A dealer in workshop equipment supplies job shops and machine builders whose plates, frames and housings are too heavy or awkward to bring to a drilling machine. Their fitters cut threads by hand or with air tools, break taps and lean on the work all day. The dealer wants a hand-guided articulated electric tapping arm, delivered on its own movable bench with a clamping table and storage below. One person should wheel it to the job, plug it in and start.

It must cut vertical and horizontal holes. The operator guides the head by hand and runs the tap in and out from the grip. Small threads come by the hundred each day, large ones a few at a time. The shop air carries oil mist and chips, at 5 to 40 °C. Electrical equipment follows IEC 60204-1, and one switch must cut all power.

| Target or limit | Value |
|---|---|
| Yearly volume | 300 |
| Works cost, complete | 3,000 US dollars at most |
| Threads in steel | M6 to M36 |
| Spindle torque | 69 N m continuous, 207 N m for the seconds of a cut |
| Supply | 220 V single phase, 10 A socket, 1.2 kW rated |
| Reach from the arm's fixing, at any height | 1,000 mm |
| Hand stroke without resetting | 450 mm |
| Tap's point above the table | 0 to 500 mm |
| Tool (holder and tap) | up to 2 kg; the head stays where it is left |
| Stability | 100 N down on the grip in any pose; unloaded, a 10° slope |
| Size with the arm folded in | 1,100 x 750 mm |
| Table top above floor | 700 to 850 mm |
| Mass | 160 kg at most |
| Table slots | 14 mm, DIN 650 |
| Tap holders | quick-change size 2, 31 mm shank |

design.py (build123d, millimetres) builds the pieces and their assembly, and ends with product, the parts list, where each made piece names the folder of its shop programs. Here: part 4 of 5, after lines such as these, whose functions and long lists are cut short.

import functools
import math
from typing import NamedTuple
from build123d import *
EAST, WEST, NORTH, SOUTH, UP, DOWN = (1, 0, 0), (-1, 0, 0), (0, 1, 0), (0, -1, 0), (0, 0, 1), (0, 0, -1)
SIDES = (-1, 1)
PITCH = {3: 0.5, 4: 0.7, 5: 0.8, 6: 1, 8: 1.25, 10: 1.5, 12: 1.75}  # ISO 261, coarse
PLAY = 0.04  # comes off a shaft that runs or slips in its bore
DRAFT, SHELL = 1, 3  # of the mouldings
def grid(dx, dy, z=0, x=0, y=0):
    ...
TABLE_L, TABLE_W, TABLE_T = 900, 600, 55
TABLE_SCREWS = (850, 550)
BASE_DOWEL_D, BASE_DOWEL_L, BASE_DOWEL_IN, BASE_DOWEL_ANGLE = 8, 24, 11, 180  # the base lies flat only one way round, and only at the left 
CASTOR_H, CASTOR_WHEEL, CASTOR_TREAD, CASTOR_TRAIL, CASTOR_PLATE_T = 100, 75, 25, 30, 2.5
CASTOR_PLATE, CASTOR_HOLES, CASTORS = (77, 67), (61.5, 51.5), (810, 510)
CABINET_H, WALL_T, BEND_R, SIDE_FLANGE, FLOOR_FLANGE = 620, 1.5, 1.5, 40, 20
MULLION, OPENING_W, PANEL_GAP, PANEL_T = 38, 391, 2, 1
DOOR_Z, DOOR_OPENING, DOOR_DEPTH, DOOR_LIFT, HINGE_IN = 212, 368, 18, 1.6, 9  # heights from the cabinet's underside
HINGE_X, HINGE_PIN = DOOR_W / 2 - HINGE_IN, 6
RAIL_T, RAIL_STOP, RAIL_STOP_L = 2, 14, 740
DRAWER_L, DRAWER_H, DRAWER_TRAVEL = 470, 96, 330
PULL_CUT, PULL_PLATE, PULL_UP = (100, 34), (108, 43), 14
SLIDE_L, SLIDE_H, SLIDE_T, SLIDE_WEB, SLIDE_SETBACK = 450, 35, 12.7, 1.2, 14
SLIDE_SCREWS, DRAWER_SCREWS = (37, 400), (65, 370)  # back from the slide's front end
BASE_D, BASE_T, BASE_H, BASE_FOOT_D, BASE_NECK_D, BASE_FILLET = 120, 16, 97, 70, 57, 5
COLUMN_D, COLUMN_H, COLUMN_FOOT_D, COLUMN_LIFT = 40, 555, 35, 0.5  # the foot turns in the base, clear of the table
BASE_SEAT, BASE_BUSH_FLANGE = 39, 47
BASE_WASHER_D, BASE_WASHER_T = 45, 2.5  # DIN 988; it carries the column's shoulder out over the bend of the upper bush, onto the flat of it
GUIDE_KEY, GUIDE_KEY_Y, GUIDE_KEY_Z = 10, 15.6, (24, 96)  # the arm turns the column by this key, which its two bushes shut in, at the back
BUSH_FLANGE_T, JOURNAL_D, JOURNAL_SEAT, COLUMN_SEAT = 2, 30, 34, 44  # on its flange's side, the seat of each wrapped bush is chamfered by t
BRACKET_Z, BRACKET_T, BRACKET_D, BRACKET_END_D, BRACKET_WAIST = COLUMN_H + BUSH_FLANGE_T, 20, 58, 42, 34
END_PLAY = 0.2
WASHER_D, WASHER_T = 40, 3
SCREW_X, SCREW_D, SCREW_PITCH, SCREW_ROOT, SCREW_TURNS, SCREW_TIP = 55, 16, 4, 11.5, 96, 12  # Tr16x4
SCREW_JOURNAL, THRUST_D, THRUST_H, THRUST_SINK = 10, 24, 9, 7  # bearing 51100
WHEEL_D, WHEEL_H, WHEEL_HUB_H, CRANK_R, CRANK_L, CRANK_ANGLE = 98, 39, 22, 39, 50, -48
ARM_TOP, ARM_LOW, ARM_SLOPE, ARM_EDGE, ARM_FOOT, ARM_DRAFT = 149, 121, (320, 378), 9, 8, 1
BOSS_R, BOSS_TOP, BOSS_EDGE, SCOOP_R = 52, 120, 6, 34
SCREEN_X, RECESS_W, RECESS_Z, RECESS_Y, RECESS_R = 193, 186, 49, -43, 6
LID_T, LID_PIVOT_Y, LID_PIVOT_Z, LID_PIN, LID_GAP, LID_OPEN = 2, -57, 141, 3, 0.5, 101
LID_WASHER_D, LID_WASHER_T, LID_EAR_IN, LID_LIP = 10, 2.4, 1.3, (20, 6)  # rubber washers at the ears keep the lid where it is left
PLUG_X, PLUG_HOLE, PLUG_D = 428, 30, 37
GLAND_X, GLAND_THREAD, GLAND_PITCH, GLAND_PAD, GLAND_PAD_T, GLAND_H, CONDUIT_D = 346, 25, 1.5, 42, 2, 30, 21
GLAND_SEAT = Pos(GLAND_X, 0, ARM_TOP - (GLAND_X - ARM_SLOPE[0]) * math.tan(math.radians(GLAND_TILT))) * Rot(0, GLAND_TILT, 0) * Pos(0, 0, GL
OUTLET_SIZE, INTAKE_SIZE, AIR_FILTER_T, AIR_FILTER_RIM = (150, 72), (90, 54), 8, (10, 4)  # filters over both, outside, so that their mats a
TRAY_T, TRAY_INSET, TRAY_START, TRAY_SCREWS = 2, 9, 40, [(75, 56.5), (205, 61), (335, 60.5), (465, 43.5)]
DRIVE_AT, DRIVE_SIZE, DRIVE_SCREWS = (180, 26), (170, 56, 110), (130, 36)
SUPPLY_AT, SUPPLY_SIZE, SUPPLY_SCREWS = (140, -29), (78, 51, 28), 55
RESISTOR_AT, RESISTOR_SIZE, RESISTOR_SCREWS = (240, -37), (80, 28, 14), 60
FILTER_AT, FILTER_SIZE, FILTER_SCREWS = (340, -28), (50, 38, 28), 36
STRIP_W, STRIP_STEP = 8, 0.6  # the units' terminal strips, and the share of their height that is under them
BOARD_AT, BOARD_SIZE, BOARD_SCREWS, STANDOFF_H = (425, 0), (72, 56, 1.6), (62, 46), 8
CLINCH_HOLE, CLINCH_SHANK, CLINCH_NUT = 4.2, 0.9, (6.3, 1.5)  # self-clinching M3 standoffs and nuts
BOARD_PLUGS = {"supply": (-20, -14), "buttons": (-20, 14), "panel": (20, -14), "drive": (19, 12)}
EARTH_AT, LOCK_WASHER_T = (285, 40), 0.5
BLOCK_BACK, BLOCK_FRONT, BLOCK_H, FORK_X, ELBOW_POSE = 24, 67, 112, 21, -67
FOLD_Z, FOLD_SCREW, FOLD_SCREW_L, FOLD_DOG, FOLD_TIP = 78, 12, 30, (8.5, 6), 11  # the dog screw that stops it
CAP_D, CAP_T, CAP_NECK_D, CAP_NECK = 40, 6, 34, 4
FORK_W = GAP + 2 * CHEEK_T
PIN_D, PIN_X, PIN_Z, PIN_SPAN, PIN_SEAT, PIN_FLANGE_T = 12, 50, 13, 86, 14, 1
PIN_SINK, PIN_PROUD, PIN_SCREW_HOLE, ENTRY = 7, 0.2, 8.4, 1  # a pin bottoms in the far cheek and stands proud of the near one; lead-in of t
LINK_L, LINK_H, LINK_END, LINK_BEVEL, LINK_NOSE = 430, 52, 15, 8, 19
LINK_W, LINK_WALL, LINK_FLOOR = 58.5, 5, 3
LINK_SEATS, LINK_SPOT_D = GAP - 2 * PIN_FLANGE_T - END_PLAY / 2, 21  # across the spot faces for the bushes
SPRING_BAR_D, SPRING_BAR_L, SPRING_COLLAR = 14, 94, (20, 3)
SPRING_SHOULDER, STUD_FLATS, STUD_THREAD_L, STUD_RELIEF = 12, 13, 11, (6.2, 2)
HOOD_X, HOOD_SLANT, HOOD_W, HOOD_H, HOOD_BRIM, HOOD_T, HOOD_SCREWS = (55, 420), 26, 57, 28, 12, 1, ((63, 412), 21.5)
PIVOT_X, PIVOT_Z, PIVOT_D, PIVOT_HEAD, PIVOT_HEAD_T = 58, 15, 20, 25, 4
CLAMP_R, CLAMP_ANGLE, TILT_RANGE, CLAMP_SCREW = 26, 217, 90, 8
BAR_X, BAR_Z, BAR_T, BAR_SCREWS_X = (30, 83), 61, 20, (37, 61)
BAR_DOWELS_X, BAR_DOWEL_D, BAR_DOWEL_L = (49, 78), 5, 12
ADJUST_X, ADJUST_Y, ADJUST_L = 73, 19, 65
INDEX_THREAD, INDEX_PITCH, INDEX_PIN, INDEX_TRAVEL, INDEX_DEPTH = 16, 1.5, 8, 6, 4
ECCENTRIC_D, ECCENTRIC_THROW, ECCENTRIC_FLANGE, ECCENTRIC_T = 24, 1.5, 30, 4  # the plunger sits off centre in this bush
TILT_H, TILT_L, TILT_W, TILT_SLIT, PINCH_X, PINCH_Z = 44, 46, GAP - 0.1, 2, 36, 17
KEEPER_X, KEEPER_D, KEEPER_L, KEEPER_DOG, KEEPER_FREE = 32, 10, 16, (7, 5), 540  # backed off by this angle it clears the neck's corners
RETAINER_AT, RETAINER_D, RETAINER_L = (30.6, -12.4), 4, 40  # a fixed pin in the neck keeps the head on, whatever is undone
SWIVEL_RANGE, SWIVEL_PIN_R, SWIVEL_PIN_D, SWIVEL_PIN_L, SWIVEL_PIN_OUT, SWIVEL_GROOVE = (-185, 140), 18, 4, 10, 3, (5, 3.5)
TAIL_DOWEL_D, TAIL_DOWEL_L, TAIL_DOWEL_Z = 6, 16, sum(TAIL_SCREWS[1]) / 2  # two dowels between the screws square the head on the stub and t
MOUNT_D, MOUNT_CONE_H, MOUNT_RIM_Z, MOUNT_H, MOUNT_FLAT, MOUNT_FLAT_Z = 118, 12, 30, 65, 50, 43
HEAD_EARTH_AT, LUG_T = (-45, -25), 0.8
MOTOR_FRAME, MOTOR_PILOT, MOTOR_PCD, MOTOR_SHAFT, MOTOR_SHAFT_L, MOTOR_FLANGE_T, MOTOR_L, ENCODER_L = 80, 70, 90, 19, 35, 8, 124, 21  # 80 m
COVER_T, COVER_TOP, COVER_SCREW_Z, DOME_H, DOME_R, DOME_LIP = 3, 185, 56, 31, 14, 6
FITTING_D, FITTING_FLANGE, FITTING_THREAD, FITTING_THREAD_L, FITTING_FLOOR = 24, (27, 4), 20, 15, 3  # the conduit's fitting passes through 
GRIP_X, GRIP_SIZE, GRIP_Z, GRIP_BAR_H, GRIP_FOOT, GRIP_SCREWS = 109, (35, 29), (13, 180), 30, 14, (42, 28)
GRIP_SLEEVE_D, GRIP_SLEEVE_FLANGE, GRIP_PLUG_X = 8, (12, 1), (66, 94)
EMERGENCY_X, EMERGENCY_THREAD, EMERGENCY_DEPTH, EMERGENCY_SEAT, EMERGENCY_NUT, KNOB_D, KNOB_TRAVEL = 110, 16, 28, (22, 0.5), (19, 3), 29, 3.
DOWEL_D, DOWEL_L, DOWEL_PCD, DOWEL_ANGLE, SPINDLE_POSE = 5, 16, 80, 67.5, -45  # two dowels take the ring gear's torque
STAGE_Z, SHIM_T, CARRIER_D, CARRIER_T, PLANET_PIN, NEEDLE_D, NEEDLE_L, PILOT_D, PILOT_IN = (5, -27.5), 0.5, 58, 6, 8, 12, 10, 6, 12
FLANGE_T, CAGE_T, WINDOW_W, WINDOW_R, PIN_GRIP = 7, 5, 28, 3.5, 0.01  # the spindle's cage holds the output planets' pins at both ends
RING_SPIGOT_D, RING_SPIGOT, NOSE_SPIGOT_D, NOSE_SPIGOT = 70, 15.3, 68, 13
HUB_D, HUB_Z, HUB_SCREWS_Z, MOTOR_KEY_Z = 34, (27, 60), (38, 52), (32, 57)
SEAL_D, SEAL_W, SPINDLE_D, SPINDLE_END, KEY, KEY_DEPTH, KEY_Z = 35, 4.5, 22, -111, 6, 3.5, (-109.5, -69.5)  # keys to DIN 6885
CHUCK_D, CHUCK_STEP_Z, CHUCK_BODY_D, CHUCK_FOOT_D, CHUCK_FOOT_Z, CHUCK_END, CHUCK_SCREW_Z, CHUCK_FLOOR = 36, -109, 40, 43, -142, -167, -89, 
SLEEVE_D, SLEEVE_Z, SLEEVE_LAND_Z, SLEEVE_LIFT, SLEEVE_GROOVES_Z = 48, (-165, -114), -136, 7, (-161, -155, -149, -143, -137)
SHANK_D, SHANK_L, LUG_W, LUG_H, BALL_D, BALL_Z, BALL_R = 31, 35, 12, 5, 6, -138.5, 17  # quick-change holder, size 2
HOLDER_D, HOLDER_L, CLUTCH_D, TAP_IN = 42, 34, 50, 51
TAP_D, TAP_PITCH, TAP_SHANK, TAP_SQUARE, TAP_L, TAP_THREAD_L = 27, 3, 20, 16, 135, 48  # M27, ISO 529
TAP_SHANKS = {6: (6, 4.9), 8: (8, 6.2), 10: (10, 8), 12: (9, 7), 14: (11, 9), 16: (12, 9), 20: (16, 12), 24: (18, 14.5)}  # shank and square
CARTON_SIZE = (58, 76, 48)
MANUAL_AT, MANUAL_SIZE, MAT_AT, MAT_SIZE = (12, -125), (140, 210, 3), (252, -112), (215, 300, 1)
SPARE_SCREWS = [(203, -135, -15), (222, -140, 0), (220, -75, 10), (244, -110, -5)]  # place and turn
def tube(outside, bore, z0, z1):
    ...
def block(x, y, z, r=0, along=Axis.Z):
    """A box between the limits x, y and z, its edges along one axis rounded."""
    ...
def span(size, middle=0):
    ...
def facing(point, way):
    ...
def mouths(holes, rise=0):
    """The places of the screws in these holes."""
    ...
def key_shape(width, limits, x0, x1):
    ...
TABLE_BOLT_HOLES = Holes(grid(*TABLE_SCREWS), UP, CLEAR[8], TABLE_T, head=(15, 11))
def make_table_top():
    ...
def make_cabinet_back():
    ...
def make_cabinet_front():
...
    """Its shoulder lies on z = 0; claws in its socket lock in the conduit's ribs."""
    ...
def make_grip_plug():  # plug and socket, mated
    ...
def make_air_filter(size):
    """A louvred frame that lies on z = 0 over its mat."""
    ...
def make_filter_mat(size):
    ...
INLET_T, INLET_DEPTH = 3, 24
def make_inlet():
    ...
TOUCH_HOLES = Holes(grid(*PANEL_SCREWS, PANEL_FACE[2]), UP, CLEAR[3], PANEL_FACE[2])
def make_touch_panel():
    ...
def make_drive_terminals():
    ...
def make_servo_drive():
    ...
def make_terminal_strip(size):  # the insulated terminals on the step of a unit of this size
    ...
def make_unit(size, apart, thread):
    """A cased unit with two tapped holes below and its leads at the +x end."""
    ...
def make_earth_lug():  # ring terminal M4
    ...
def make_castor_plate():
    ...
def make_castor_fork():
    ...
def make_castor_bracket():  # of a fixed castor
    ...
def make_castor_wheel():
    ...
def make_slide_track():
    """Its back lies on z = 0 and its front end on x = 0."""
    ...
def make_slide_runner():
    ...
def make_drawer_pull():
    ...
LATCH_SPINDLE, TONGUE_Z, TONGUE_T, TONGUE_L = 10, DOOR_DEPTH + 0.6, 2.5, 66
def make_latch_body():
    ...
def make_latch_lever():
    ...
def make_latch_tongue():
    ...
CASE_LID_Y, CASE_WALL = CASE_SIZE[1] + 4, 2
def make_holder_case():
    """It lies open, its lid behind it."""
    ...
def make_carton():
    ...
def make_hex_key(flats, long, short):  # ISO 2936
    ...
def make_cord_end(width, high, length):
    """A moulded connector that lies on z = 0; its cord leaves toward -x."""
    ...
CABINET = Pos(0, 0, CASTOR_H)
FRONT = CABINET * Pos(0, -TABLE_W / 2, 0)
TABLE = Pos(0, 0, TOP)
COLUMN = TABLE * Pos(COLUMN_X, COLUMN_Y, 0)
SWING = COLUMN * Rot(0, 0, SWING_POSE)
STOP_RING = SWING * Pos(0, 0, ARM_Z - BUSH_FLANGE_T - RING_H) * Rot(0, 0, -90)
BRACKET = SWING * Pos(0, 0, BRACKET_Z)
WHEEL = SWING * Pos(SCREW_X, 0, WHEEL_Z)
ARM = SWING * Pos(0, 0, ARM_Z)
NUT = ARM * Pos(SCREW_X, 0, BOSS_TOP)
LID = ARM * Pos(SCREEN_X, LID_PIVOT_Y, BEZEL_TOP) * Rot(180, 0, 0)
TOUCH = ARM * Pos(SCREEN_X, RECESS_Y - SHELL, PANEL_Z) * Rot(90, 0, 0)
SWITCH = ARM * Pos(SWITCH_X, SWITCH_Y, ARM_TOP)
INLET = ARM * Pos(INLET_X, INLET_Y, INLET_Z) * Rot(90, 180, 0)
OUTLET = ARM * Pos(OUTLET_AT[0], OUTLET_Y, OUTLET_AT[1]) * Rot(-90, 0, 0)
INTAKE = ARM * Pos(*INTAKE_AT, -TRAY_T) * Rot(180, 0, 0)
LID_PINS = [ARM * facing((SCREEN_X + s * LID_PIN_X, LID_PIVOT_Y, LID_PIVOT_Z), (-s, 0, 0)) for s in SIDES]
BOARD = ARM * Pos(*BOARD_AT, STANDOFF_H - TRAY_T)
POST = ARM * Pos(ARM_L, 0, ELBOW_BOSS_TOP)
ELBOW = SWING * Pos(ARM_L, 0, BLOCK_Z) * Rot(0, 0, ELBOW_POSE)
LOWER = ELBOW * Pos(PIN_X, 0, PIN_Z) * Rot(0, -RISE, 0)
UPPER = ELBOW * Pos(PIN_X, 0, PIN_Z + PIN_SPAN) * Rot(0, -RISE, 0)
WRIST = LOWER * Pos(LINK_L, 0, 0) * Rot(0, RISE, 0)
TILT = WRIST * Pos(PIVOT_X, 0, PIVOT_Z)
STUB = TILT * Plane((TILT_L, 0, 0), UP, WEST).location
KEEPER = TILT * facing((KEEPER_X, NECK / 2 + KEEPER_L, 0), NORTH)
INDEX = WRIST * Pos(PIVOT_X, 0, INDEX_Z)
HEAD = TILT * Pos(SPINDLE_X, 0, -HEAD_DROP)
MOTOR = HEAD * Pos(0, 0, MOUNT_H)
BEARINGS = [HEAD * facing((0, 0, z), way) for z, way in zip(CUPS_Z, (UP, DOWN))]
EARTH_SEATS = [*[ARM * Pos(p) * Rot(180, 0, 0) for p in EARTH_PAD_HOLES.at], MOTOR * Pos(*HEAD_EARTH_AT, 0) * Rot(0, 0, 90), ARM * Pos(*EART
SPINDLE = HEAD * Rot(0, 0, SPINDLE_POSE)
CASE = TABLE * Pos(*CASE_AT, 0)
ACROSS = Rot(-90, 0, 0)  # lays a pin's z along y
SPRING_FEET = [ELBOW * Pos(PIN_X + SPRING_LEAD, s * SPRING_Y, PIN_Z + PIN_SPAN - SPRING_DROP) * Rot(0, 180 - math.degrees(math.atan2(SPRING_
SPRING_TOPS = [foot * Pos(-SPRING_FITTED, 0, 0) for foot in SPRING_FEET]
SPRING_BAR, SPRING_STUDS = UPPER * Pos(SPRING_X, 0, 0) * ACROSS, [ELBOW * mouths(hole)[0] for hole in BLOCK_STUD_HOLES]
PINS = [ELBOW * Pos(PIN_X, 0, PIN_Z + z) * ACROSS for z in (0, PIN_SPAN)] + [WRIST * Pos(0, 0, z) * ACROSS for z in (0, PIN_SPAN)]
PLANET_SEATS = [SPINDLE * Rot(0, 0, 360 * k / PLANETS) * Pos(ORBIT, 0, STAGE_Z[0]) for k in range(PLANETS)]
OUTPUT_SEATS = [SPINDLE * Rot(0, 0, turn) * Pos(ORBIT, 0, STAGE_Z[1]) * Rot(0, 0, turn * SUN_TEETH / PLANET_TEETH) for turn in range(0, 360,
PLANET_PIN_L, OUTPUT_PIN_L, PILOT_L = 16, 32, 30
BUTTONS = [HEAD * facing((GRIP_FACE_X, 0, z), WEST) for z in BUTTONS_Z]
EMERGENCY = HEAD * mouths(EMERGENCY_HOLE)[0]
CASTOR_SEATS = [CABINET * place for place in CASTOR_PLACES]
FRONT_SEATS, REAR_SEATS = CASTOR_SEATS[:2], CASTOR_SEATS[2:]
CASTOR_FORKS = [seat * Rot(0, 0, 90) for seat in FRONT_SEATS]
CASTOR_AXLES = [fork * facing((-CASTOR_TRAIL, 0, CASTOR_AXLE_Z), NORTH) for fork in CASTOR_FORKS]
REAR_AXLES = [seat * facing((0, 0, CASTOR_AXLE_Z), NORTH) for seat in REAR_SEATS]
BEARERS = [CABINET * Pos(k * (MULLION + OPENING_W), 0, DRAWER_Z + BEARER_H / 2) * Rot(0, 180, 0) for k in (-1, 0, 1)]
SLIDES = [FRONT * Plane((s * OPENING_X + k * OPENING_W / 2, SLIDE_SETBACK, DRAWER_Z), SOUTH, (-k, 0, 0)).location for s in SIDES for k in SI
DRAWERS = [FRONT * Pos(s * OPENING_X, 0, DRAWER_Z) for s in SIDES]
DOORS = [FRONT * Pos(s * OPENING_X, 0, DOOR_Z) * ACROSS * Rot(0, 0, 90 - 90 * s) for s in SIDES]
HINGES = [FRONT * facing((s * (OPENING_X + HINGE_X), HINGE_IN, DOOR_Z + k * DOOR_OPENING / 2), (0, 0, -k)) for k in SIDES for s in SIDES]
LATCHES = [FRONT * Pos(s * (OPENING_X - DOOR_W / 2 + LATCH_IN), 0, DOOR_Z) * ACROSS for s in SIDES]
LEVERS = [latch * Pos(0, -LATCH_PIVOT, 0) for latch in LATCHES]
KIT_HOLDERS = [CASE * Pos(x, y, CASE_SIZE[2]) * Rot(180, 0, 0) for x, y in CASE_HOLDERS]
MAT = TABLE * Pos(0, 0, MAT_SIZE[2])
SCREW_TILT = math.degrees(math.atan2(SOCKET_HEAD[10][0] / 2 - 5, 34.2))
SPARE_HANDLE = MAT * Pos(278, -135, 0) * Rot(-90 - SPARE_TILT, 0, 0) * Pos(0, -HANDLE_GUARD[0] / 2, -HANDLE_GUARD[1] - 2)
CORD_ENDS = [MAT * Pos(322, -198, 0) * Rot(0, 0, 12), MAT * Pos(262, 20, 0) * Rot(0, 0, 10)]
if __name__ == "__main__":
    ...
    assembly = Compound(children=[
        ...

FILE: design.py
        CABINET * Pos(0, TABLE_W / 2, 0) * Rot(90, 0, 0) * make_cabinet_back(),  # Cabinet back-1
        FRONT * Pos(0, WALL_T, 0) * Rot(90, 0, 0) * make_cabinet_front(),  # Cabinet front-1
        *[FRONT * Pos(0, 0, DOOR_Z + s * (DOOR_OPENING / 2 + RAIL_T)) * Rot(0, 90 + 90 * s, 0) * make_door_rail() for s in SIDES],  # Door rail
        FRONT * Pos(0, DOOR_DEPTH, DOOR_Z) * Rot(90, 0, 0) * make_centre_post(),  # Centre post-1
        *[place * make_slide_bearer() for place in BEARERS],  # Slide bearer
        *[place * make_castor_plate() for place in FRONT_SEATS],  # Castor plate
        *[place * make_castor_fork() for place in CASTOR_FORKS],  # Castor fork
        *[place * make_castor_wheel() for place in CASTOR_AXLES],  # Castor wheel
        *[place * make_castor_bracket() for place in REAR_SEATS],  # Fixed castor bracket
        *[place * make_castor_wheel() for place in REAR_AXLES],  # Fixed castor wheel
        *[seat * facing(p, DOWN) * make_socket_screw(8, 12) for seat in CASTOR_SEATS for p in grid(*CASTOR_HOLES, -CASTOR_PLATE_T)],  # Castor screw
        *[place * make_slide_track() for place in SLIDES],  # Slide track
        *[place * make_slide_runner() for place in SLIDES],  # Slide runner
        *[place * Pos(-at, 0, SLIDE_WEB) * make_button_screw(4, 8) for place in SLIDES for at in SLIDE_SCREWS],  # Slide screw
        *[place * facing((-at, 0, -RAIL_T), DOWN) * make_weld_nut(4) for place in SLIDES for at in SLIDE_SCREWS],  # Slide nut
        *[place * Pos(0, 0, -DRAWER_H / 2) * make_drawer_box() for place in DRAWERS],  # Drawer box
        *[place * ACROSS * make_drawer_front() for place in DRAWERS],  # Drawer front
        *[place * Pos(0, 0, PULL_UP) * ACROSS * make_drawer_pull() for place in DRAWERS],  # Drawer pull
        *[place * Pos(-at, 0, SLIDE_T + PANEL_T) * make_button_screw(4, 5) for place in SLIDES for at in DRAWER_SCREWS],  # Drawer screw
        *[place * make_door() for place in DOORS],  # Door
        *[place * make_washer(6) for place in HINGES[:2]],  # Door washer
        *[place * make_shoulder_screw(HINGE_PIN, 4, 5, 8) for place in HINGES],  # Hinge screw
        *[place * facing((0, 0, -RAIL_T), DOWN) * make_weld_nut(5) for place in HINGES],  # Hinge nut
        *[place * make_latch_body() for place in LATCHES],  # Latch body
        *[place * make_latch_lever() for place in LEVERS],  # Latch lever
        *[place * Pos(0, 0, TONGUE_Z) * Rot(0, 0, 90 + 90 * s) * make_latch_tongue() for s, place in zip(SIDES, LEVERS)],  # Latch tongue
        *[place * Pos(0, 0, TONGUE_Z + TONGUE_T) * make_button_screw(4, 8) for place in LEVERS],  # Latch screw
        TABLE * make_table_top(),  # Table top-1
        *[TABLE * place * make_socket_screw(8, 55) for place in mouths(TABLE_BOLT_HOLES)],  # Table screw
        *[TABLE * facing(p, DOWN) * make_weld_nut(8) for p in grid(*TABLE_SCREWS, -TABLE_T - WALL_T)],  # Table nut

        COLUMN * make_base(),  # Base-1
        *[COLUMN * facing((0, 0, z), way) * make_bush(COLUMN_FOOT_D, BASE_SEAT, 26, BASE_BUSH_FLANGE, BUSH_FLANGE_T) for z, way in zip(BASE_SEATS_Z, (DOWN, UP))],  # Base bush
        COLUMN * mouths(BASE_DOWEL_HOLE, -BASE_DOWEL_IN)[0] * make_dowel(BASE_DOWEL_D, BASE_DOWEL_L),  # Base dowel-1
        SWING * tube(BASE_WASHER_D, COLUMN_FOOT_D + 0.1, BASE_H - BASE_WASHER_T, BASE_H),  # Base washer-1
        SWING * make_column(),  # Column-1
        SWING * make_swing_stop(),  # Swing stop-1
        SWING * mouths(LUG_BAR_HOLE, -0.08)[0] * make_sunk_screw(6, 16, 4),  # Swing stop screw-1
        *[COLUMN * place * make_socket_screw(10, 35) for place in mouths(BASE_HOLES)],  # Base screw
        STOP_RING * make_stop_ring(),  # Stop ring-1
        STOP_RING * mouths(RING_HOLES[0])[0] * make_socket_screw(6, 25),  # Ring screw-1
        BRACKET * make_top_bracket(),  # Top bracket-1
        BRACKET * Rot(180, 0, 0) * make_bush(JOURNAL_D, JOURNAL_SEAT, 16, 42, BUSH_FLANGE_T),  # Bracket bush-1
        BRACKET * Pos(SCREW_X, 0, 0) * Rot(180, 0, 0) * make_bush(SCREW_JOURNAL, SCREW_JOURNAL + 2, 12, 18, PIN_FLANGE_T),  # Screw bush-1
        BRACKET * Pos(0, 0, BRACKET_T) * make_column_washer(),  # Column washer-1
        BRACKET * Pos(0, 0, BRACKET_T + WASHER_T) * make_socket_screw(8, 16),  # Column screw-1
        WHEEL * Pos(0, 0, -THRUST_H) * make_thrust_race(),  # Thrust race-1
        WHEEL * Pos(0, 0, -THRUST_H) * make_thrust_washer(),  # Thrust washer-1
        SWING * Pos(SCREW_X, 0, SCREW_TOP) * make_lead_screw(),  # Lead screw-1
        WHEEL * make_handwheel(),  # Handwheel-1
        WHEEL * Pos(CRANK_SEAT) * make_crank_handle(),  # Crank handle-1
        WHEEL * facing((0, JOURNAL_FLAT + 8, WHEEL_SCREW_Z), NORTH) * make_set_screw(5, 8),  # Wheel screw-1
        WHEEL * Pos(0, 0, WHEEL_HUB_H) * make_nut(8, 2.4),  # Wheel nut-1

        ARM * make_swing_arm(),  # Swing arm-1
        *[ARM * place * make_bush(COLUMN_D + 0.06, COLUMN_SEAT, 26, 53, BUSH_FLANGE_T) for place in (Rot(180, 0, 0), Pos(0, 0, BOSS_TOP))],  # Column bush
        ARM * block(span(GUIDE_KEY), (GUIDE_KEY_Y, GUIDE_KEY_Y + GUIDE_KEY), (GUIDE_KEY_Z[0], GUIDE_KEY_Z[1] - END_PLAY / 2), 0.4),  # Guide key-1
        NUT * make_lead_nut(),  # Lead nut-1
        *[NUT * place * make_socket_screw(5, 14) for place in mouths(NUT_HOLES)],  # Nut screw
        ARM * Pos(SCREEN_X, 0, 0) * make_bezel(),  # Bezel-1
        LID * make_screen_lid(),  # Screen lid-1
        *[place * make_dowel(LID_PIN, 8) for place in LID_PINS],  # Lid pin
        *[place * tube(LID_WASHER_D, LID_PIN, *span(LID_WASHER_T, SHELL + 1)) for place in LID_PINS],  # Lid washer
        TOUCH * make_touch_panel(),  # Touch panel-1
        *[TOUCH * place * make_button_screw(3, 12) for place in mouths(TOUCH_HOLES)],  # Panel screw
        SWITCH * make_switch_body(),  # Stop switch-1
        SWITCH * Pos(0, 0, PADDLE_Z) * make_switch_paddle(),  # Switch paddle-1
        *[SWITCH * place * make_button_screw(3, 10) for place in mouths(SWITCH_HOLES)],  # Switch screw
        INLET * make_inlet(),  # Mains inlet-1
        *[ARM * place * make_button_screw(3, 8) for place in mouths(INLET_HOLES, INLET_T)],  # Inlet screw
        ARM * Pos(PLUG_X, 0, ARM_LOW) * make_hole_plug(),  # Hole plug-1
        ARM * GLAND_SEAT * make_gland(),  # Conduit gland-1
        OUTLET * make_air_filter(OUTLET_SIZE),  # Outlet filter-1
        OUTLET * make_filter_mat(OUTLET_SIZE),  # Outlet mat-1
        *[ARM * place * make_button_screw(3, 12) for place in mouths(OUTLET_HOLES, AIR_FILTER_T)],  # Outlet screw
        ARM * make_tray(),  # Tray-1
        INTAKE * make_air_filter(INTAKE_SIZE),  # Intake filter-1
        INTAKE * make_filter_mat(INTAKE_SIZE),  # Intake mat-1
        *[ARM * Pos(x, y, 0) * make_clinch_nut() for x, y, _ in INTAKE_HOLES.at],  # Intake nut
        *[ARM * place * make_button_screw(3, 12) for place in mouths(INTAKE_HOLES, AIR_FILTER_T)],  # Intake screw
        *[ARM * place * make_button_screw(4, 10) for place in mouths(TRAY_HOLES, TRAY_T)],  # Tray screw
        ARM * Pos(*DRIVE_AT, 0) * make_servo_drive(),  # Servo drive-1
        ARM * Pos(*DRIVE_AT, 0) * make_drive_terminals(),  # Drive terminals-1
        ARM * Pos(*SUPPLY_AT, 0) * make_unit(SUPPLY_SIZE, SUPPLY_SCREWS, 3),  # Power supply-1
        ARM * Pos(*RESISTOR_AT, 0) * make_unit(RESISTOR_SIZE, RESISTOR_SCREWS, 4),  # Braking resistor-1
        ARM * Pos(*FILTER_AT, 0) * make_unit(FILTER_SIZE, FILTER_SCREWS, 4),  # Mains filter-1
        ARM * Pos(*SUPPLY_AT, 0) * make_terminal_strip(SUPPLY_SIZE),  # Supply terminals-1
        ARM * Pos(*FILTER_AT, 0) * make_terminal_strip(FILTER_SIZE),  # Filter terminals-1
        ARM * Pos(*RESISTOR_AT, 0) * make_terminal_strip(RESISTOR_SIZE),  # Resistor terminals-1
        *[ARM * place * make_button_screw(4, 8) for place in mouths(DRIVE_HOLES)],  # Unit screw
        *[ARM * place * make_button_screw(3, 6) for place in mouths(SUPPLY_HOLES)],  # Supply screw
        *[ARM * Pos(p) * tube(CLINCH_HOLE, 3, 0, STANDOFF_H) for p in STANDOFF_HOLES.at],  # Standoff
        BOARD * make_interface_board(),  # Interface board-1
        *[BOARD * Pos(p) * make_button_screw(3, 6) for p in grid(*BOARD_SCREWS, BOARD_SIZE[2])],  # Board screw
        ARM * mouths(EARTH_HOLE)[0] * make_button_screw(4, 10),  # Earth stud-1
        ARM * Pos(*EARTH_AT, LOCK_WASHER_T + LUG_T) * make_nut(4),  # Earth nut-1
        POST * make_elbow_post(),  # Elbow post-1
        ARM * mouths(POST_BOLT_HOLE)[0] * make_socket_screw(8, 50),  # Post screw-1
        POST * Pos(0, 0, POST_TOP) * make_elbow_cap(),  # Elbow cap-1
        POST * Pos(0, 0, POST_TOP + CAP_NECK + CAP_T) * make_sunk_screw(8, 20, 5),  # Cap screw-1

        ELBOW * make_elbow_block(),  # Elbow block-1
        *[ELBOW * place * make_bush(JOURNAL_D, JOURNAL_SEAT, 26, 42, BUSH_FLANGE_T) for place in (Rot(180, 0, 0), Pos(0, 0, BLOCK_H))],  # Elbow bush
        ELBOW * facing((0, -FOLD_TIP - FOLD_SCREW_L, FOLD_Z), SOUTH) * make_set_screw(FOLD_SCREW, FOLD_SCREW_L, *FOLD_DOG),  # Elbow stop-1
        LOWER * make_lower_link(),  # Lower link-1
        UPPER * make_upper_link(),  # Upper link-1

        *[link * facing((x, s * LINK_SEATS / 2, 0), (0, s, 0)) * make_bush(PIN_D, PIN_SEAT, 7, 20, PIN_FLANGE_T) for link in (LOWER, UPPER) for x in (0, LINK_L) for s in SIDES],  # Link bush
        *[pin * Pos(0, 0, PIN_REACH - (FORK_W + PIN_L) / 2) * make_link_pin() for pin in PINS],  # Link pin
        *[pin * facing((0, 0, s * FORK_W / 2 - PIN_PROUD * (s < 0)), (0, 0, s)) * make_socket_screw(8, 16) for pin in PINS for s in SIDES],  # Pin screw
        UPPER * Pos(0, 0, LINK_H / 2) * make_link_hood(),  # Link hood-1
        *[UPPER * place * make_button_screw(3, 6) for place in mouths(LINK_HOOD_HOLES, HOOD_T)],  # Hood screw
        SPRING_BAR * make_spring_bar(),  # Spring bar-1
        *[SPRING_BAR * facing((0, 0, s * LINK_W / 2), (0, 0, s)) * tube(SPRING_COLLAR[0], SPRING_BAR_D, 0, SPRING_COLLAR[1]) for s in SIDES],  # Spring collar
        *[place * make_spring_stud() for place in SPRING_STUDS],  # Spring stud
        *[place * make_gas_spring_tube() for place in SPRING_TOPS],  # Gas spring tube
        *[place * make_gas_spring_rod() for place in SPRING_FEET],  # Gas spring rod
        *[SPRING_BAR * mouths(hole)[0] * make_shoulder_screw(8, SPRING_SHOULDER, 6, 11) for hole in SPRING_BAR_HOLES],  # Spring screw
        *[place * Pos(0, 0, STUD_TOP) * make_washer(5) for place in SPRING_STUDS],  # Stud washer
        *[place * Pos(0, 0, STUD_TOP + WASHER_SIZE[5][2]) * make_socket_screw(5, 8) for place in SPRING_STUDS],  # Stud screw

        WRIST * make_handle_cheek(),  # Handle cheek-1
        WRIST * make_plain_cheek(),  # Plain cheek-1
        WRIST * make_cross_bar(),  # Cross bar-1
        *[WRIST * place * make_dowel(BAR_DOWEL_D, BAR_DOWEL_L) for holes in BAR_DOWEL_HOLES for place in mouths(holes, -BAR_DOWEL_L / 2)],  # Cheek dowel
        WRIST * Pos(0, 0, PIN_SPAN / 2) * ACROSS * make_stop_pin(),  # Stop pin-1
        *[WRIST * place * make_socket_screw(8, 20) for s in SIDES for place in mouths(cheek_holes(s)[1])],  # Cheek screw
        WRIST * mouths(HANDLE_HOLE)[0] * make_side_handle(),  # Side handle-1
        *[WRIST * Pos(x, y, PIVOT_Z + TILT_H / 2 + ADJUST_L) * make_socket_screw(6, ADJUST_L) for x, y, _ in BAR_SQUARING_HOLES.at],  # Squaring screw
        *[WRIST * place * make_nut(6) for place in mouths(BAR_SQUARING_HOLES)],  # Squaring nut
        WRIST * Pos(BAR_BUSH_HOLE.at[0]) * make_index_bush(),  # Index bush-1
        WRIST * mouths(BAR_LOCK_HOLE, ECCENTRIC_T)[0] * make_washer(5),  # Index washer-1
        WRIST * mouths(BAR_LOCK_HOLE, ECCENTRIC_T + WASHER_SIZE[5][2])[0] * make_socket_screw(5, 12),  # Index screw-1
        INDEX * make_index_body(),  # Index body-1
        INDEX * make_index_pin(),  # Index pin-1
        TILT * Pos(0, -FORK_W / 2, 0) * ACROSS * make_tilt_pivot(),  # Tilt pivot-1
        TILT * Pos(0, FORK_W / 2, 0) * ACROSS * make_pivot_washer(),  # Pivot washer-1
        TILT * Pos(0, FORK_W / 2 + PIVOT_WASHER_T, 0) * ACROSS * make_socket_screw(10, 20),  # Pivot screw-1
        TILT * make_tilt_block(),  # Tilt block-1
        TILT * facing((CLAMP_X, -FORK_W / 2, CLAMP_Z), SOUTH) * make_washer(CLAMP_SCREW),  # Tilt washer-1
        TILT * facing((CLAMP_X, -FORK_W / 2 - WASHER_SIZE[CLAMP_SCREW][2], CLAMP_Z), SOUTH) * make_socket_screw(CLAMP_SCREW, 25),  # Tilt clamp screw-1
        *[TILT * place * make_socket_screw(6, 50) for place in mouths(TILT_PINCH_HOLES[0])],  # Pinch screw
        KEEPER * make_set_screw(KEEPER_D, KEEPER_L, *KEEPER_DOG),  # Stub keeper-1
        TILT * mouths(TILT_RETAINER_HOLES[1], -RETAINER_L)[0] * make_dowel(RETAINER_D, RETAINER_L),  # Stub retainer-1
        STUB * make_swivel_stub(),  # Swivel stub-1
        STUB * Pos(-SWIVEL_PIN_R, 0, SWIVEL_PIN_OUT - SWIVEL_PIN_L) * make_dowel(SWIVEL_PIN_D, SWIVEL_PIN_L),  # Swivel pin-1
        *[STUB * place * make_dowel(TAIL_DOWEL_D, TAIL_DOWEL_L) for place in mouths(STUB_DOWEL_HOLES, -TAIL_DOWEL_L / 2)],  # Stub dowel
        *[STUB * place * make_socket_screw(6, 30) for place in mouths(STUB_HOLES)],  # Stub screw

        HEAD * make_motor_mount(),  # Motor mount-1
        MOTOR * make_motor_stator(),  # Motor stator-1
        MOTOR * Pos(0, 0, MOTOR_L) * make_motor_encoder(),  # Motor encoder-1
        SPINDLE * Pos(0, 0, MOUNT_H) * make_motor_rotor(),  # Motor rotor-1
        *[MOTOR * place * make_socket_screw(5, 18) for place in mouths(MOTOR_HOLES)],  # Motor screw
        *[place * make_lock_washer() for place in EARTH_SEATS],  # Earth washer
        *[place * Pos(0, 0, LOCK_WASHER_T) * make_earth_lug() for place in EARTH_SEATS],  # Earth lug
        *[place * Pos(0, 0, LOCK_WASHER_T + LUG_T) * make_button_screw(4, 8) for place in EARTH_SEATS[:-1]],  # Earth screw
        SPINDLE * make_motor_pinion(),  # Motor pinion-1
        SPINDLE * key_shape(KEY, MOTOR_KEY_Z, MOTOR_KEY_X, MOTOR_KEY_X + KEY),  # Motor key-1
        *[SPINDLE * facing((0, (MOTOR_SHAFT - PLAY / 2) / 2 + 8, z), NORTH) * make_set_screw(6, 8) for z in HUB_SCREWS_Z],  # Pinion screw
        HEAD * Pos(0, 0, RING_SPIGOT) * make_thrust_plate(),  # Thrust plate-1
        SPINDLE * make_ring_gear(),  # Ring gear-1
        *[SPINDLE * place * make_dowel(DOWEL_D, DOWEL_L) for place in mouths(RING_DOWEL_HOLES, -DOWEL_L / 2)],  # Ring dowel
        SPINDLE * make_gearbox_nose(),  # Gearbox nose-1
        *[SPINDLE * place * make_socket_screw(5, 75) for place in mouths(NOSE_HOLES)],  # Gearbox screw
        SPINDLE * Pos(0, 0, CARRIER_Z) * make_carrier(),  # Carrier-1
        SPINDLE * Pos(0, 0, STAGE_Z[1]) * make_second_sun(),  # Second sun-1
        *[place * make_planet() for place in PLANET_SEATS],  # Planet
        *[place * make_output_planet() for place in OUTPUT_SEATS],  # Output planet
        *[place * make_needle_bearing() for place in PLANET_SEATS + [seat * Pos(0, 0, z) for seat in OUTPUT_SEATS for z in (0, NEEDLE_L)]],  # Needle bearing
        *[place * Pos(0, 0, -SHIM_T - CARRIER_T) * make_dowel(PLANET_PIN + PIN_GRIP, PLANET_PIN_L) for place in PLANET_SEATS],  # Planet pin
        *[place * Pos(0, 0, -FLANGE_T) * make_dowel(PLANET_PIN + PIN_GRIP, OUTPUT_PIN_L) for place in OUTPUT_SEATS],  # Output pin
        *[place * tube(PLANET_PIN + 6, PLANET_PIN + 0.1, -SHIM_T, 0) for place in PLANET_SEATS + OUTPUT_SEATS],  # Planet shim
        SPINDLE * Pos(0, 0, WINDOW_Z[0] - PILOT_IN) * make_dowel(PILOT_D, PILOT_L),  # Pilot pin-1
        SPINDLE * Pos(0, 0, STAGE_Z[1]) * tube(2 * PILOT_D, PILOT_D + 0.1, -SHIM_T, 0),  # Sun shim-1
        SPINDLE * make_spindle(),  # Spindle-1
        *[place * make_bearing_inner() for place in BEARINGS],  # Bearing inner
        *[place * make_bearing_outer() for place in BEARINGS],  # Bearing outer
        HEAD * make_bearing_spacer(),  # Bearing spacer-1
        HEAD * Pos(0, 0, NOSE_END) * make_shaft_seal(),  # Shaft seal-1
        *[SPINDLE * Rot(0, 0, turn) * key_shape(KEY, KEY_Z, KEY_X, KEY_X + KEY) for turn in KEY_TURNS],  # Spindle key
        SPINDLE * make_chuck_body(),  # Chuck body-1
        SPINDLE * facing((KEY_X + KEY + 5, 0, CHUCK_SCREW_Z), EAST) * make_set_screw(6, 5),  # Key screw-1
        HEAD * facing((0, 0, CHUCK_FLOOR), DOWN) * make_chuck_washer(),  # Chuck washer-1
        HEAD * facing((0, 0, CHUCK_FLOOR - CHUCK_WASHER_T), DOWN) * make_socket_screw(8, 20),  # Chuck screw-1
        *[SPINDLE * Pos(0, s * BALL_R, BALL_Z) * make_ball() for s in SIDES],  # Chuck ball
        HEAD * make_chuck_sleeve(),  # Chuck sleeve-1
        HEAD * Pos(0, 0, SLEEVE_LAND_Z) * make_chuck_spring(),  # Chuck spring-1
        HEAD * Pos(0, 0, SEAT_Z) * make_spring_seat(),  # Spring seat-1
        HEAD * make_chuck_ring(),  # Chuck ring-1
        SPINDLE * Pos(0, 0, CHUCK_END) * make_holder(HOLDER_D, TAP_SHANK, TAP_SQUARE, 36),  # Tap holder-1
        SPINDLE * Pos(0, 0, CHUCK_END - HOLDER_L + TAP_IN) * make_tap(),  # Tap-1
        HEAD * make_motor_cover(),  # Motor cover-1
        HEAD * Pos(0, 0, COVER_TOP) * make_cover_cap(),  # Cover cap-1
        *[HEAD * mouths(hole)[0] * make_button_screw(4, 10) for hole in COVER_HOLES],  # Cover screw
        HEAD * make_cable_duct(),  # Cable duct-1
        *[HEAD * place * make_socket_screw(3, 35) for place in mouths(DUCT_HOLES)],  # Duct screw
        HEAD * make_conduit_holder(),  # Conduit holder-1
        *[HEAD * place * make_socket_screw(3, 30) for place in mouths(ANCHOR_HOLES)],  # Conduit screw
        HEAD * Pos(ANCHOR_THREAD.at[0]) * make_conduit_fitting(),  # Conduit fitting-1
        HEAD * make_grip(),  # Grip-1
        *[HEAD * place * make_grip_sleeve() for place in mouths(GRIP_HOLES)],  # Grip sleeve
        HEAD * facing((GRIP_PLUG_X[0], 0, GRIP_SCREWS[1]), EAST) * make_grip_plug(),  # Grip plug-1
        *[HEAD * place * make_button_screw(5, 25) for place in mouths(GRIP_HOLES, GRIP_SLEEVE_FLANGE[1])],  # Grip screw
        *[place * make_button_body() for place in BUTTONS],  # Button body
        *[place * make_button_cap() for place in BUTTONS],  # Button cap
        EMERGENCY * make_emergency_stop(),  # Emergency stop-1
        EMERGENCY * make_emergency_knob(),  # Emergency knob-1
        EMERGENCY * Pos(0, 0, EMERGENCY_NUT_Z) * tube(EMERGENCY_NUT[0], EMERGENCY_THREAD, 0, EMERGENCY_NUT[1]),  # Emergency nut-1

        CASE * make_holder_case(),  # Holder case-1
        KIT_HOLDERS[0] * make_holder(CLUTCH_D, *TAP_SHANKS[6], 26),  # Holder M6-1
        KIT_HOLDERS[1] * make_holder(CLUTCH_D, *TAP_SHANKS[8], 26),  # Holder M8-1
        KIT_HOLDERS[2] * make_holder(CLUTCH_D, *TAP_SHANKS[10], 26),  # Holder M10-1
        KIT_HOLDERS[3] * make_holder(CLUTCH_D, *TAP_SHANKS[12], 26),  # Holder M12-1
        KIT_HOLDERS[4] * make_holder(CLUTCH_D, *TAP_SHANKS[14], 30),  # Holder M14-1
        KIT_HOLDERS[5] * make_holder(CLUTCH_D, *TAP_SHANKS[16], 30),  # Holder M16-1
        KIT_HOLDERS[6] * make_holder(CLUTCH_D, *TAP_SHANKS[20], 30),  # Holder M20-1
        KIT_HOLDERS[7] * make_holder(CLUTCH_D, *TAP_SHANKS[24], 30),  # Holder M24-1
        *[CASE * Pos((k - 1.3) * (CARTON_SIZE[0] + 4), CASE_LID_Y + 25, CASE_WALL) * make_carton() for k in range(3)],  # Boxed holder
        TABLE * Pos(*MANUAL_AT, 0) * block(span(MANUAL_SIZE[0]), span(MANUAL_SIZE[1]), (0, MANUAL_SIZE[2])),  # Manual-1
        TABLE * Pos(*MAT_AT, 0) * block(span(MAT_SIZE[0]), span(MAT_SIZE[1]), (0, MAT_SIZE[2])),  # Packing sheet-1
        SPARE_HANDLE * make_side_handle(),  # Spare handle-1
        *[MAT * Pos(x, y, 0) * Rot(0, 0, angle) * Rot(-90 + SCREW_TILT, 0, 0) * Pos(0, -SOCKET_HEAD[10][0] / 2, 0) * make_socket_screw(10, 35) for x, y, angle in SPARE_SCREWS],  # Spare screw
        MAT * Pos(345, 5, 4) * make_hex_key(8, 150, 36),  # Hex key 8-1
        MAT * Pos(318, -135, 3) * Rot(0, 0, 180) * make_hex_key(6, 115, 14),  # Hex key 6-1
        CORD_ENDS[0] * make_cord_end(26, 20, 52),  # Cord connector-1
        CORD_ENDS[1] * make_cord_end(36, 30, 48),  # Cord plug-1
    ])

    def made(material, finish, **more):
        return {"material": material, "finish": finish, **more}

    def unit(name, material, finish, grams, *threads, **more):
        return {"bought": name, "material": material, "finish": finish, "grams": grams, **({"threads": list(threads)} if threads else {}), **more}

    def thread(male, d, start, end, pitch=0):
        return {"male": male, "d": d, "pitch": pitch or PITCH[d], "from": list(start), "to": list(end)}

    def tapped(d, points, depth):
        return [thread(False, d, p, (p[0], p[1], p[2] + depth)) for p in points]

    def black(size):
        return {"bought": size, "finish": "blackened steel"}

    def bush(size, grams):
        return unit(f"wrapped bronze flanged bush {size}, self-lubricating", "phosphor bronze", "bronze", grams)

    def lined_bush(size, grams):
        return unit(f"bronze-backed flanged bush {size}, PTFE-lined", "phosphor bronze", "bronze", grams)

    def n(name, *numbers):
        """The copies 1 to a number, or from one number to another."""
        return [f"{name}-{k}" for k in range(numbers[0] if len(numbers) > 1 else 1, numbers[-1] + 1)]

    def one(*names):
        return [f"{name}-1" for name in names]

    def at(place, *point):
        return list((place * Pos(*(point or (0, 0, 0)))).position)

    def way(place, direction=UP):
        return list((Vector(at(place, *direction)) - place.position).normalized())

    def joint(name, kind, on, moves, place, axis=UP, **more):
        return {"name": name, "type": kind, "on": on, "moves": moves, "at": at(place), "axis": way(place, axis), **more}

    def put(copies, place=Location(), direction=UP, travel=100, **more):
        return {"put": [copies] if isinstance(copies, str) else copies, "from": way(place, direction), "travel": travel, **more}

    def led(copies, *moves, place=Location()):
        """Copies that come along several straight moves, given from their place outward."""
        return {"put": copies, "path": [list(Vector(at(place, *move)) - place.position) for move in moves]}

    def group(name, *steps):
        return {"group": name, "steps": list(steps)}

    def first(*copies):
        return {"put": list(copies)}

    def each_side(name, place, start=1, travel=40, step=2, count=1):
        """Copies that come from the -y and from the +y side in turn."""
        return [put([f"{name}-{start + k + step * i}" for i in range(count)], place, (0, s, 0), travel) for k, s in enumerate(SIDES)]

    def via(body, place, point, direction=None):
        return [body, at(place, *point), *([way(place, direction)] if direction else [])]

    def cable(d, finish, *points):
        return {"d": d, "finish": finish, "through": list(points)}

    def lead(d, finish, *points):
        """A lead inside the arm, by places and directions."""
        return cable(d, finish, *[via("arm", ARM, *p) for p in points])

    def plug(name, along=0):
        """The top of a socket on the board."""
        return (BOARD_AT[0] + BOARD_PLUGS[name][0] + along, BOARD_AT[1] + BOARD_PLUGS[name][1], STANDOFF_H - TRAY_T + BOARD_SIZE[2] + 7)

    def filter_top(across):
        return (FILTER_AT[0] + (FILTER_SIZE[0] - STRIP_W) / 2, FILTER_AT[1] + across, FILTER_SIZE[2])

    DARK, WHITE, BLACK_ANODISED = "#2b3642 paint", "white paint", "#1c1d1f aluminium"
    SHEET, STEEL, TOUGH, ALLOY, GEAR_STEEL = "steel DC01", "steel C45", "alloy steel 42CrMo4", "aluminium 6061-T6", "case-hardening steel 16MnCr5"
    MADE = {
        "Table top": made("cast iron", "#8a8a88 cast iron"),
        **{name: made(SHEET, DARK) for name in ("Cabinet floor", "Cabinet side", "Cabinet back", "Cabinet front", "Door rail", "Centre post", "Slide bearer")},
        "Castor pad": made("mild steel S235", DARK),
        **{name: made(SHEET, WHITE) for name in ("Drawer box", "Drawer front", "Door")},
        "Base": made("cast iron", "black paint"),
        "Column": made("hardened shaft steel", "chrome"),
        **{name: made(STEEL, "blackened steel") for name in ("Swing stop", "Stop ring", "Top bracket", "Column washer", "Elbow post", "Elbow cap", "Spring bar", "Stop pin", "Index bush", "Tilt block", "Tilt pivot", "Pivot washer", "Gearbox nose")},
        **{name: made(TOUGH, "blackened steel") for name in ("Swivel stub", "Chuck washer")},
        "Cross bar": made(STEEL, "blackened steel", threads=tapped(6, BAR_SQUARING_HOLES.at, -BAR_T)),
        "Spring stud": made(STEEL, "blackened steel", threads=[thread(True, 8, (0, 0, -STUD_RELIEF[1]), (0, 0, -STUD_THREAD_L))]),
        "Swing arm": made("aluminium A356", WHITE),
        "Tray": made("galvanised steel DX51D", "zinc steel"),
        "Interface board": made("FR4", "green"),
        **{name: made("ABS", "black plastic") for name in ("Bezel", "Cover cap", "Cable duct", "Grip")},
        "Screen lid": made("PC", "#0b0e18 plastic"),
        "Elbow block": made(ALLOY, BLACK_ANODISED, threads=[thread(False, h.d, h.at[0], Vector(h.at[0]) - Vector(h.way) * h.depth) for h in BLOCK_STUD_HOLES]),
        **{name: made(ALLOY, BLACK_ANODISED) for name in ("Handle cheek", "Plain cheek", "Motor mount", "Motor cover")},
        **{name: made("aluminium 6063-T6", WHITE) for name in ("Lower link", "Upper link")},
        "Link hood": made(SHEET, "#3a3d40 paint"),
        "Link pin": made(TOUGH, "bright steel"),
        "Ring gear": made(TOUGH, "#cdbb8a paint"),
        **{name: made(GEAR_STEEL, "bright steel") for name in ("Motor pinion", "Second sun", "Planet", "Output planet")},
        **{name: made(TOUGH, "bright steel") for name in ("Carrier", "Spindle", "Bearing spacer", "Chuck body", "Chuck sleeve")},
        **{name: made("spring steel", "bright steel") for name in ("Chuck spring", "Thrust plate")},
        "Conduit holder": made(ALLOY, "aluminium"),
        "Spring seat": made(SHEET, "blackened steel"),
    }
    CASTOR = "braked swivel castor, polyurethane tread 75, plate 77 x 67, height 100, 120 kg"
    FIXED_CASTOR = "fixed castor, polyurethane tread 75, plate 77 x 67, height 100, 120 kg"
    SLIDE = "ball-bearing drawer slide 35 x 450, three-quarter extension, 25 kg"
    LATCH = "flush cabinet lever latch 28 x 95 with detent and cam tongue"
    LEAD_SCREW = "lead screw Tr16x4, rolled, ends machined, with bronze flange nut"
    GAS_SPRING = "gas spring with eyes 8/18, stroke 100, length 300, 750 N, with friction element 120 N each way and valve for bleeding and refilling"  # filled high, and bled on the machine until the head with a 1.5 kg tool takes the same push up as down
    SERVO = "AC servo motor 80 mm, 220 V 1.2 kW, 2500 rpm, 4.6 N m, with 17 bit encoder"
    PADDLE = "paddle safety stop switch, two-pole, 250 V 16 A"
    PLUNGER = "index plunger M16x1.5, pin 8, travel 6, long thread, with rest position"
    BUTTON = "panel push button 12 mm, momentary, raised, 2 A, snap-in, with flying leads"
    LATCHING_STOP = "emergency stop IEC 60947-5-5, 16 mm, head 29, depth 28, turn to release, two break contacts"
    THRUST = "axial ball bearing 10 x 24 x 9, type 51100"
    TAPER = "taper roller bearing 32005, 25 x 47 x 15"
    DRIVE = "AC servo drive 220 V 1.5 kW, 6 A, 18 A peak, with fan, torque limit, brake chopper and safe torque off"
    SUPPLY = "cased switching power supply, 220 V to 24 V, 25 W, 1.1 A, with terminal strip"
    FILTER = "mains filter 250 V 10 A, with insulated terminals"
    RESISTOR = "braking resistor 50 ohm 60 W, aluminium case, with terminal block"
    CORD = "mains cord 3 x 1.0, 250 V 10 A, with plug and C13 connector"
    BOUGHT = {
        "Castor plate": unit(CASTOR, "zinc steel", "zinc steel", 153),
        "Castor fork": unit(CASTOR, "zinc steel", "zinc steel", 271),
        "Castor wheel": unit(CASTOR, "rubber", "black rubber", 92),
        "Fixed castor bracket": unit(FIXED_CASTOR, "zinc steel", "zinc steel", 203),
        "Fixed castor wheel": unit(FIXED_CASTOR, "rubber", "black rubber", 92),
        "Slide track": unit(SLIDE, "zinc steel", "zinc steel", 190),
        "Slide runner": unit(SLIDE, "zinc steel", "zinc steel", 170, *tapped(4, [(-x, 0, SLIDE_T) for x in DRAWER_SCREWS], -2)),
        "Drawer pull": unit("recessed snap-in pull 108 x 43", "ABS", "chrome", 22),
        "Latch body": unit(LATCH, "ABS", "chrome", 25),
        "Latch lever": unit(LATCH, "zinc", "chrome", 45, *tapped(4, [(0, 0, TONGUE_Z + TONGUE_T - 0.2)], -10)),
        "Latch tongue": unit("cam tongue 66 x 18, square 7", "zinc steel", "zinc steel", 24),
        "Hinge screw": unit("socket head shoulder screw 6 x 4, M5 x 8", "steel", "blackened steel", 4, thread(True, 5, (0, 0, 0), (0, 0, -8))),
        "Spring screw": unit("shoulder screw ISO 7379 8 x 12, M6", "steel", "blackened steel", 11, thread(True, 6, (0, 0, 0), (0, 0, -11))),
        "Squaring screw": unit("socket cap screw M6x65, threaded to the head", "steel", "blackened steel", 14, thread(True, 6, (0, 0, 0), (0, 0, -ADJUST_L))),
        **{name: unit(f"square weld nut DIN 928 M{d}", "mild steel S235", DARK, grams, *tapped(d, [(0, 0, 0)], WELD_NUT_SIZE[d][1])) for name, d, grams in (("Slide nut", 4, 1), ("Hinge nut", 5, 2), ("Table nut", 8, 7))},
        "Stub keeper": unit("dog point set screw ISO 4028 M10x16", "steel", "blackened steel", 6, thread(True, KEEPER_D, (0, 0, 0), (0, 0, KEEPER_DOG[1] - KEEPER_L))),
        "Elbow stop": unit("dog point set screw ISO 4028 M12x30", "steel", "blackened steel", 18, thread(True, FOLD_SCREW, (0, 0, 0), (0, 0, FOLD_DOG[1] - FOLD_SCREW_L))),
        "Guide key": unit("key steel DIN 6880, 10 x 10, cut to 71.9", STEEL, "bright steel", 56),

        "Bracket bush": bush("30 x 34 x 16", 35), "Screw bush": bush("10 x 12 x 12", 4), "Elbow bush": bush("30 x 34 x 26", 52), "Link bush": bush("12 x 14 x 7", 4),
        "Base bush": lined_bush("35 x 39 x 26", 58), "Column bush": lined_bush("40 x 44 x 26", 72),
        "Base washer": unit("support washer DIN 988 35 x 45 x 2.5, hardened and ground", "spring steel", "ground steel", 12),
        "Thrust race": unit(THRUST, "bearing steel 100Cr6", "ground steel", 12),
        "Thrust washer": unit(THRUST, "bearing steel 100Cr6", "ground steel", 8),
        "Lead screw": unit(LEAD_SCREW, STEEL, "bright steel", 510, thread(True, 8, (0, 0, SCREW_NUT_Z - 1), (0, 0, SCREW_NUT_Z + 13))),
        "Lead nut": unit(LEAD_SCREW, "phosphor bronze", "bronze", 140),
        "Handwheel": unit("solid handwheel 100, phenolic, steel hub, bore 10", "bakelite", "black plastic", 210, *tapped(6, [CRANK_SEAT], -12), thread(False, 5, (0, WHEEL_HUB_D / 2, WHEEL_SCREW_Z), (0, SCREW_JOURNAL / 2, WHEEL_SCREW_Z))),
        "Crank handle": unit("tapered handle 21 x 50, M6", "bakelite", "black plastic", 28, thread(True, 6, (0, 0, 0), (0, 0, -10))),
        "Side handle": unit("side handle 130, M10 stud", "PA6", "black plastic", 110, thread(True, 10, (0, 0, 0), (0, 0, -11))),
        "Touch panel": unit("touch panel 4.3 inch, 24 V 4 W, RS-485", "ABS", "#10141c plastic", 220),
        "Stop switch": unit(PADDLE, "PA6", "black plastic", 55),
        "Switch paddle": unit(PADDLE, "PA6", "red plastic", 6),
        "Mains inlet": unit("IEC appliance inlet C14, 250 V 10 A, with fuse T10A", "PA6", "black plastic", 18),
        "Lid pin": unit("knurled pin 3 x 8 for plastics", "steel", "bright steel", 0.4),
        "Lid washer": unit("rubber washer 3 x 10 x 2.4, 60 Shore A", "rubber NBR", "black rubber", 0.2),
        "Outlet filter": unit("louvred filter frame 150 x 72, IP54", "ABS", "white plastic", 25),
        "Intake filter": unit("louvred filter frame 90 x 54, IP54", "ABS", "white plastic", 12),
        "Outlet mat": unit("filter mat G3, 130 x 64 x 6", "felt", "white felt", 2),
        "Intake mat": unit("filter mat G3, 70 x 46 x 6", "felt", "white felt", 1),
        "Hole plug": unit("hole plug 30 mm, flat head 37, panel to 6", "PA6", "black plastic", 4),
        "Conduit gland": unit("conduit gland M25x1.5 for AD21.2, with a slit four-hole sealing insert that grips the cables", "PA6", "black plastic", 24, thread(True, GLAND_THREAD, (0, 0, 0), (0, 0, -8), GLAND_PITCH)),
        "Conduit fitting": unit("slim conduit fitting M20x1.5, long thread, for AD21.2, with a slit four-hole insert that grips the cables", "PA6", "black plastic", 7, thread(True, FITTING_THREAD, (0, 0, 0), (0, 0, -FITTING_THREAD_L), GLAND_PITCH)),
        "Grip plug": unit("in-line plug and socket, five poles, keyed, 9 x 28", "PA6", "black plastic", 4),
        "Grip sleeve": unit("flanged compression limiter for M5, 8 x 14", "steel", "zinc steel", 4),
        "Servo drive": unit(DRIVE, "aluminium", "dark grey paint", 1040, *tapped(4, grid(*DRIVE_SCREWS), 8)),
        "Drive terminals": unit(DRIVE, "PA6", "green plastic", 60),
        "Power supply": unit(SUPPLY, "aluminium", "aluminium", 158, *tapped(3, along_x((0, 0), SUPPLY_SCREWS), 7)),
        "Braking resistor": unit(RESISTOR, "aluminium", "aluminium", 67, *tapped(4, along_x((0, 0), RESISTOR_SCREWS), 7)),
        "Mains filter": unit(FILTER, "steel", "zinc steel", 82, *tapped(4, along_x((0, 0), FILTER_SCREWS), 7)),
        "Supply terminals": unit(SUPPLY, "PA6", "black plastic", 10),
        "Filter terminals": unit(FILTER, "PA6", "black plastic", 8),
        "Resistor terminals": unit(RESISTOR, "ceramic", "white ceramic", 3),
        "Earth lug": unit("ring terminal M4, 2.5 mm2", "copper", "tin", 1),
        "Earth washer": unit("serrated lock washer DIN 6798 A 4.3", "spring steel", "zinc steel", 0.2),
        "Gas spring tube": unit(GAS_SPRING, "mild steel S235", "black paint", 115),
        "Gas spring rod": unit(GAS_SPRING, STEEL, "chrome", 85),
        "Spring collar": unit("spacer ring 14 x 20 x 3", "steel", "blackened steel", 4),
        "Index body": unit(PLUNGER, "steel", "zinc steel", 46, thread(True, INDEX_THREAD, (0, 0, 0), (0, 0, -INDEX_BODY_L), INDEX_PITCH)),
        "Index pin": unit(PLUNGER, "steel", "bright steel", 50),
        "Motor stator": unit(SERVO, "aluminium", "black paint", 2500),
        "Motor rotor": unit(SERVO, "steel", "bright steel", 900),
        "Motor encoder": unit(SERVO, "PA6", "black plastic", 110),
        "Needle bearing": unit("drawn cup needle bearing HK0810, 8 x 12 x 10", "bearing steel 100Cr6", "bright steel", 3),
        "Planet pin": unit("hardened dowel pin ISO 8734 8 m6 x 16", "bearing steel 100Cr6", "ground steel", 6),
        "Output pin": unit("hardened dowel pin ISO 8734 8 m6 x 32", "bearing steel 100Cr6", "ground steel", 12),
        "Planet shim": unit("shim ring DIN 988 8 x 14 x 0.5", "spring steel", "bright steel", 0.4),
        "Sun shim": unit("shim ring DIN 988 6 x 12 x 0.5", "spring steel", "bright steel", 0.3),
        "Bearing inner": unit(TAPER, "bearing steel 100Cr6", "ground steel", 74),
        "Bearing outer": unit(TAPER, "bearing steel 100Cr6", "ground steel", 36),
        "Shaft seal": unit("rotary shaft seal 35 x 47 x 4.5, type A, nbr", "rubber NBR", "black rubber", 7),
        "Spindle key": unit("parallel key DIN 6885 A 6 x 6 x 40", STEEL, "bright steel", 11),
        "Motor key": unit("parallel key DIN 6885 A 6 x 6 x 25", STEEL, "bright steel", 7),
        "Chuck ring": unit("snap ring SW 40 for a 40 mm shaft, 38.5 x 43.1 x 1.5", "spring steel", "blackened steel", 4, flexible=True),
        "Tap holder": unit("quick-change tap holder, shank 31, for M27, with ball clamp", TOUGH, "bright steel", 400),
        "Tap": unit("machine tap M27x3, HSS", "tool steel", "ground steel", 320),
        "Button body": unit(BUTTON, "PA6", "black plastic", 4),
        "Button cap": unit(BUTTON, "PA6", "black plastic", 1),
        "Emergency stop": unit(LATCHING_STOP, "PA6", "#f2c200 plastic", 14, thread(True, EMERGENCY_THREAD, (0, 0, 0), (0, 0, -12), 1)),
        "Emergency knob": unit(LATCHING_STOP, "PA6", "red plastic", 6),
        "Emergency nut": unit("ring nut M16x1, 19 x 3, for the emergency stop", "PA6", "black plastic", 1, thread(False, EMERGENCY_THREAD, (0, 0, 0), (0, 0, EMERGENCY_NUT[1]), 1)),
        "Holder case": unit("tool case 250 x 152 for eight holders", "PP", "#1c2fa8 plastic", 380),
        **{f"Holder M{size}": unit(f"quick-change tap holder with slipping clutch, shank 31, for M{size}", TOUGH, "blackened steel", 550) for size in TAP_SHANKS},
        "Boxed holder": unit("tap holder for M30, M33 or M36, in its carton", "card", "#c9a877 card", 450),
        **{f"Hex key {size}": unit(f"hex key ISO 2936, {size} mm", "steel", "zinc steel", grams) for size, grams in ((8, 78), (6, 32))},
        "Manual": unit("operating manual, A5 booklet", "card", "white card", 60),
        "Packing sheet": unit("packing sheet 215 x 300", "card", "white card", 20),
        "Spare handle": unit("spare side handle 130", "PA6", "black plastic", 110),
        "Spare screw": unit("spare mounting screw for the base", "steel", "blackened steel", 32),
        "Cord connector": unit(CORD, "PVC", "black plastic", 25),
        "Cord plug": unit(CORD, "PVC", "black plastic", 45),
        **{name: black(size) for size, names in {
            "ISO4762 M10x35": ["Base screw"], "ISO4762 M10x20": ["Pivot screw"], "ISO4762 M8x55": ["Table screw"], "ISO4762 M8x50": ["Post screw"], "ISO4762 M8x25": ["Tilt clamp screw"],
            "ISO4762 M8x20": ["Chuck screw", "Cheek screw"], "ISO4762 M8x16": ["Column screw", "Pin screw"], "ISO4762 M8x12": ["Castor screw"], "ISO10642 M8x20": ["Cap screw"],
            "ISO4762 M6x50": ["Pinch screw"], "ISO4762 M6x30": ["Stub screw"], "ISO4762 M6x25": ["Ring screw"], "ISO10642 M6x16": ["Swing stop screw"],
            "ISO4762 M5x75": ["Gearbox screw"], "ISO4762 M5x18": ["Motor screw"], "ISO7380 M5x25": ["Grip screw"], "ISO4762 M5x14": ["Nut screw"], "ISO4762 M5x12": ["Index screw"], "ISO4762 M5x8": ["Stud screw"], "ISO4762 M3x35": ["Duct screw"], "ISO4762 M3x30": ["Conduit screw"],
            "ISO7380 M4x10": ["Tray screw", "Cover screw", "Earth stud"], "ISO7380 M4x8": ["Latch screw", "Unit screw", "Earth screw", "Slide screw"], "ISO7380 M4x5": ["Drawer screw"],
            "ISO7380 M3x12": ["Panel screw", "Outlet screw", "Intake screw"], "ISO7380 M3x10": ["Switch screw"], "ISO7380 M3x8": ["Inlet screw"], "ISO7380 M3x6": ["Supply screw", "Board screw", "Hood screw"],
            "ISO4026 M6x8": ["Pinion screw"], "ISO4026 M6x5": ["Key screw"], "ISO4026 M5x8": ["Wheel screw"], "ISO7089 M8": ["Tilt washer"], "ISO7089 M5": ["Stud washer", "Index washer"],
        }.items() for name in names},
        **{name: {"bought": size} for name, size in {
            "Wheel nut": "ISO7040 M8", "Squaring nut": "ISO4032 M6", "Earth nut": "ISO4032 M4", "Door washer": "NYLON M6", "Standoff": "STANDOFF M3x8", "Intake nut": "CLINCH M3",
            "Base dowel": "ISO2338 8x24", "Stub dowel": "ISO2338 6x16", "Ring dowel": "ISO2338 5x16", "Cheek dowel": "ISO2338 5x12", "Stub retainer": "ISO2338 4x40", "Swivel pin": "ISO2338 4x10", "Pilot pin": "ISO2338 6x30", "Chuck ball": "BALL 6",
        }.items()},
    }
    UNITS = ["Servo drive", "Drive terminals", "Power supply", "Supply terminals", "Mains filter", "Filter terminals", "Braking resistor", "Resistor terminals", "Interface board"]
    LYING = {
        "Table top-1": one("Holder case", "Manual", "Packing sheet"),
        "Holder case-1": [*[f"Holder M{size}-1" for size in TAP_SHANKS], *n("Boxed holder", 3)],
        "Packing sheet-1": [*one("Spare handle", "Hex key 8", "Hex key 6", "Cord connector", "Cord plug"), *n("Spare screw", 4)],
    }
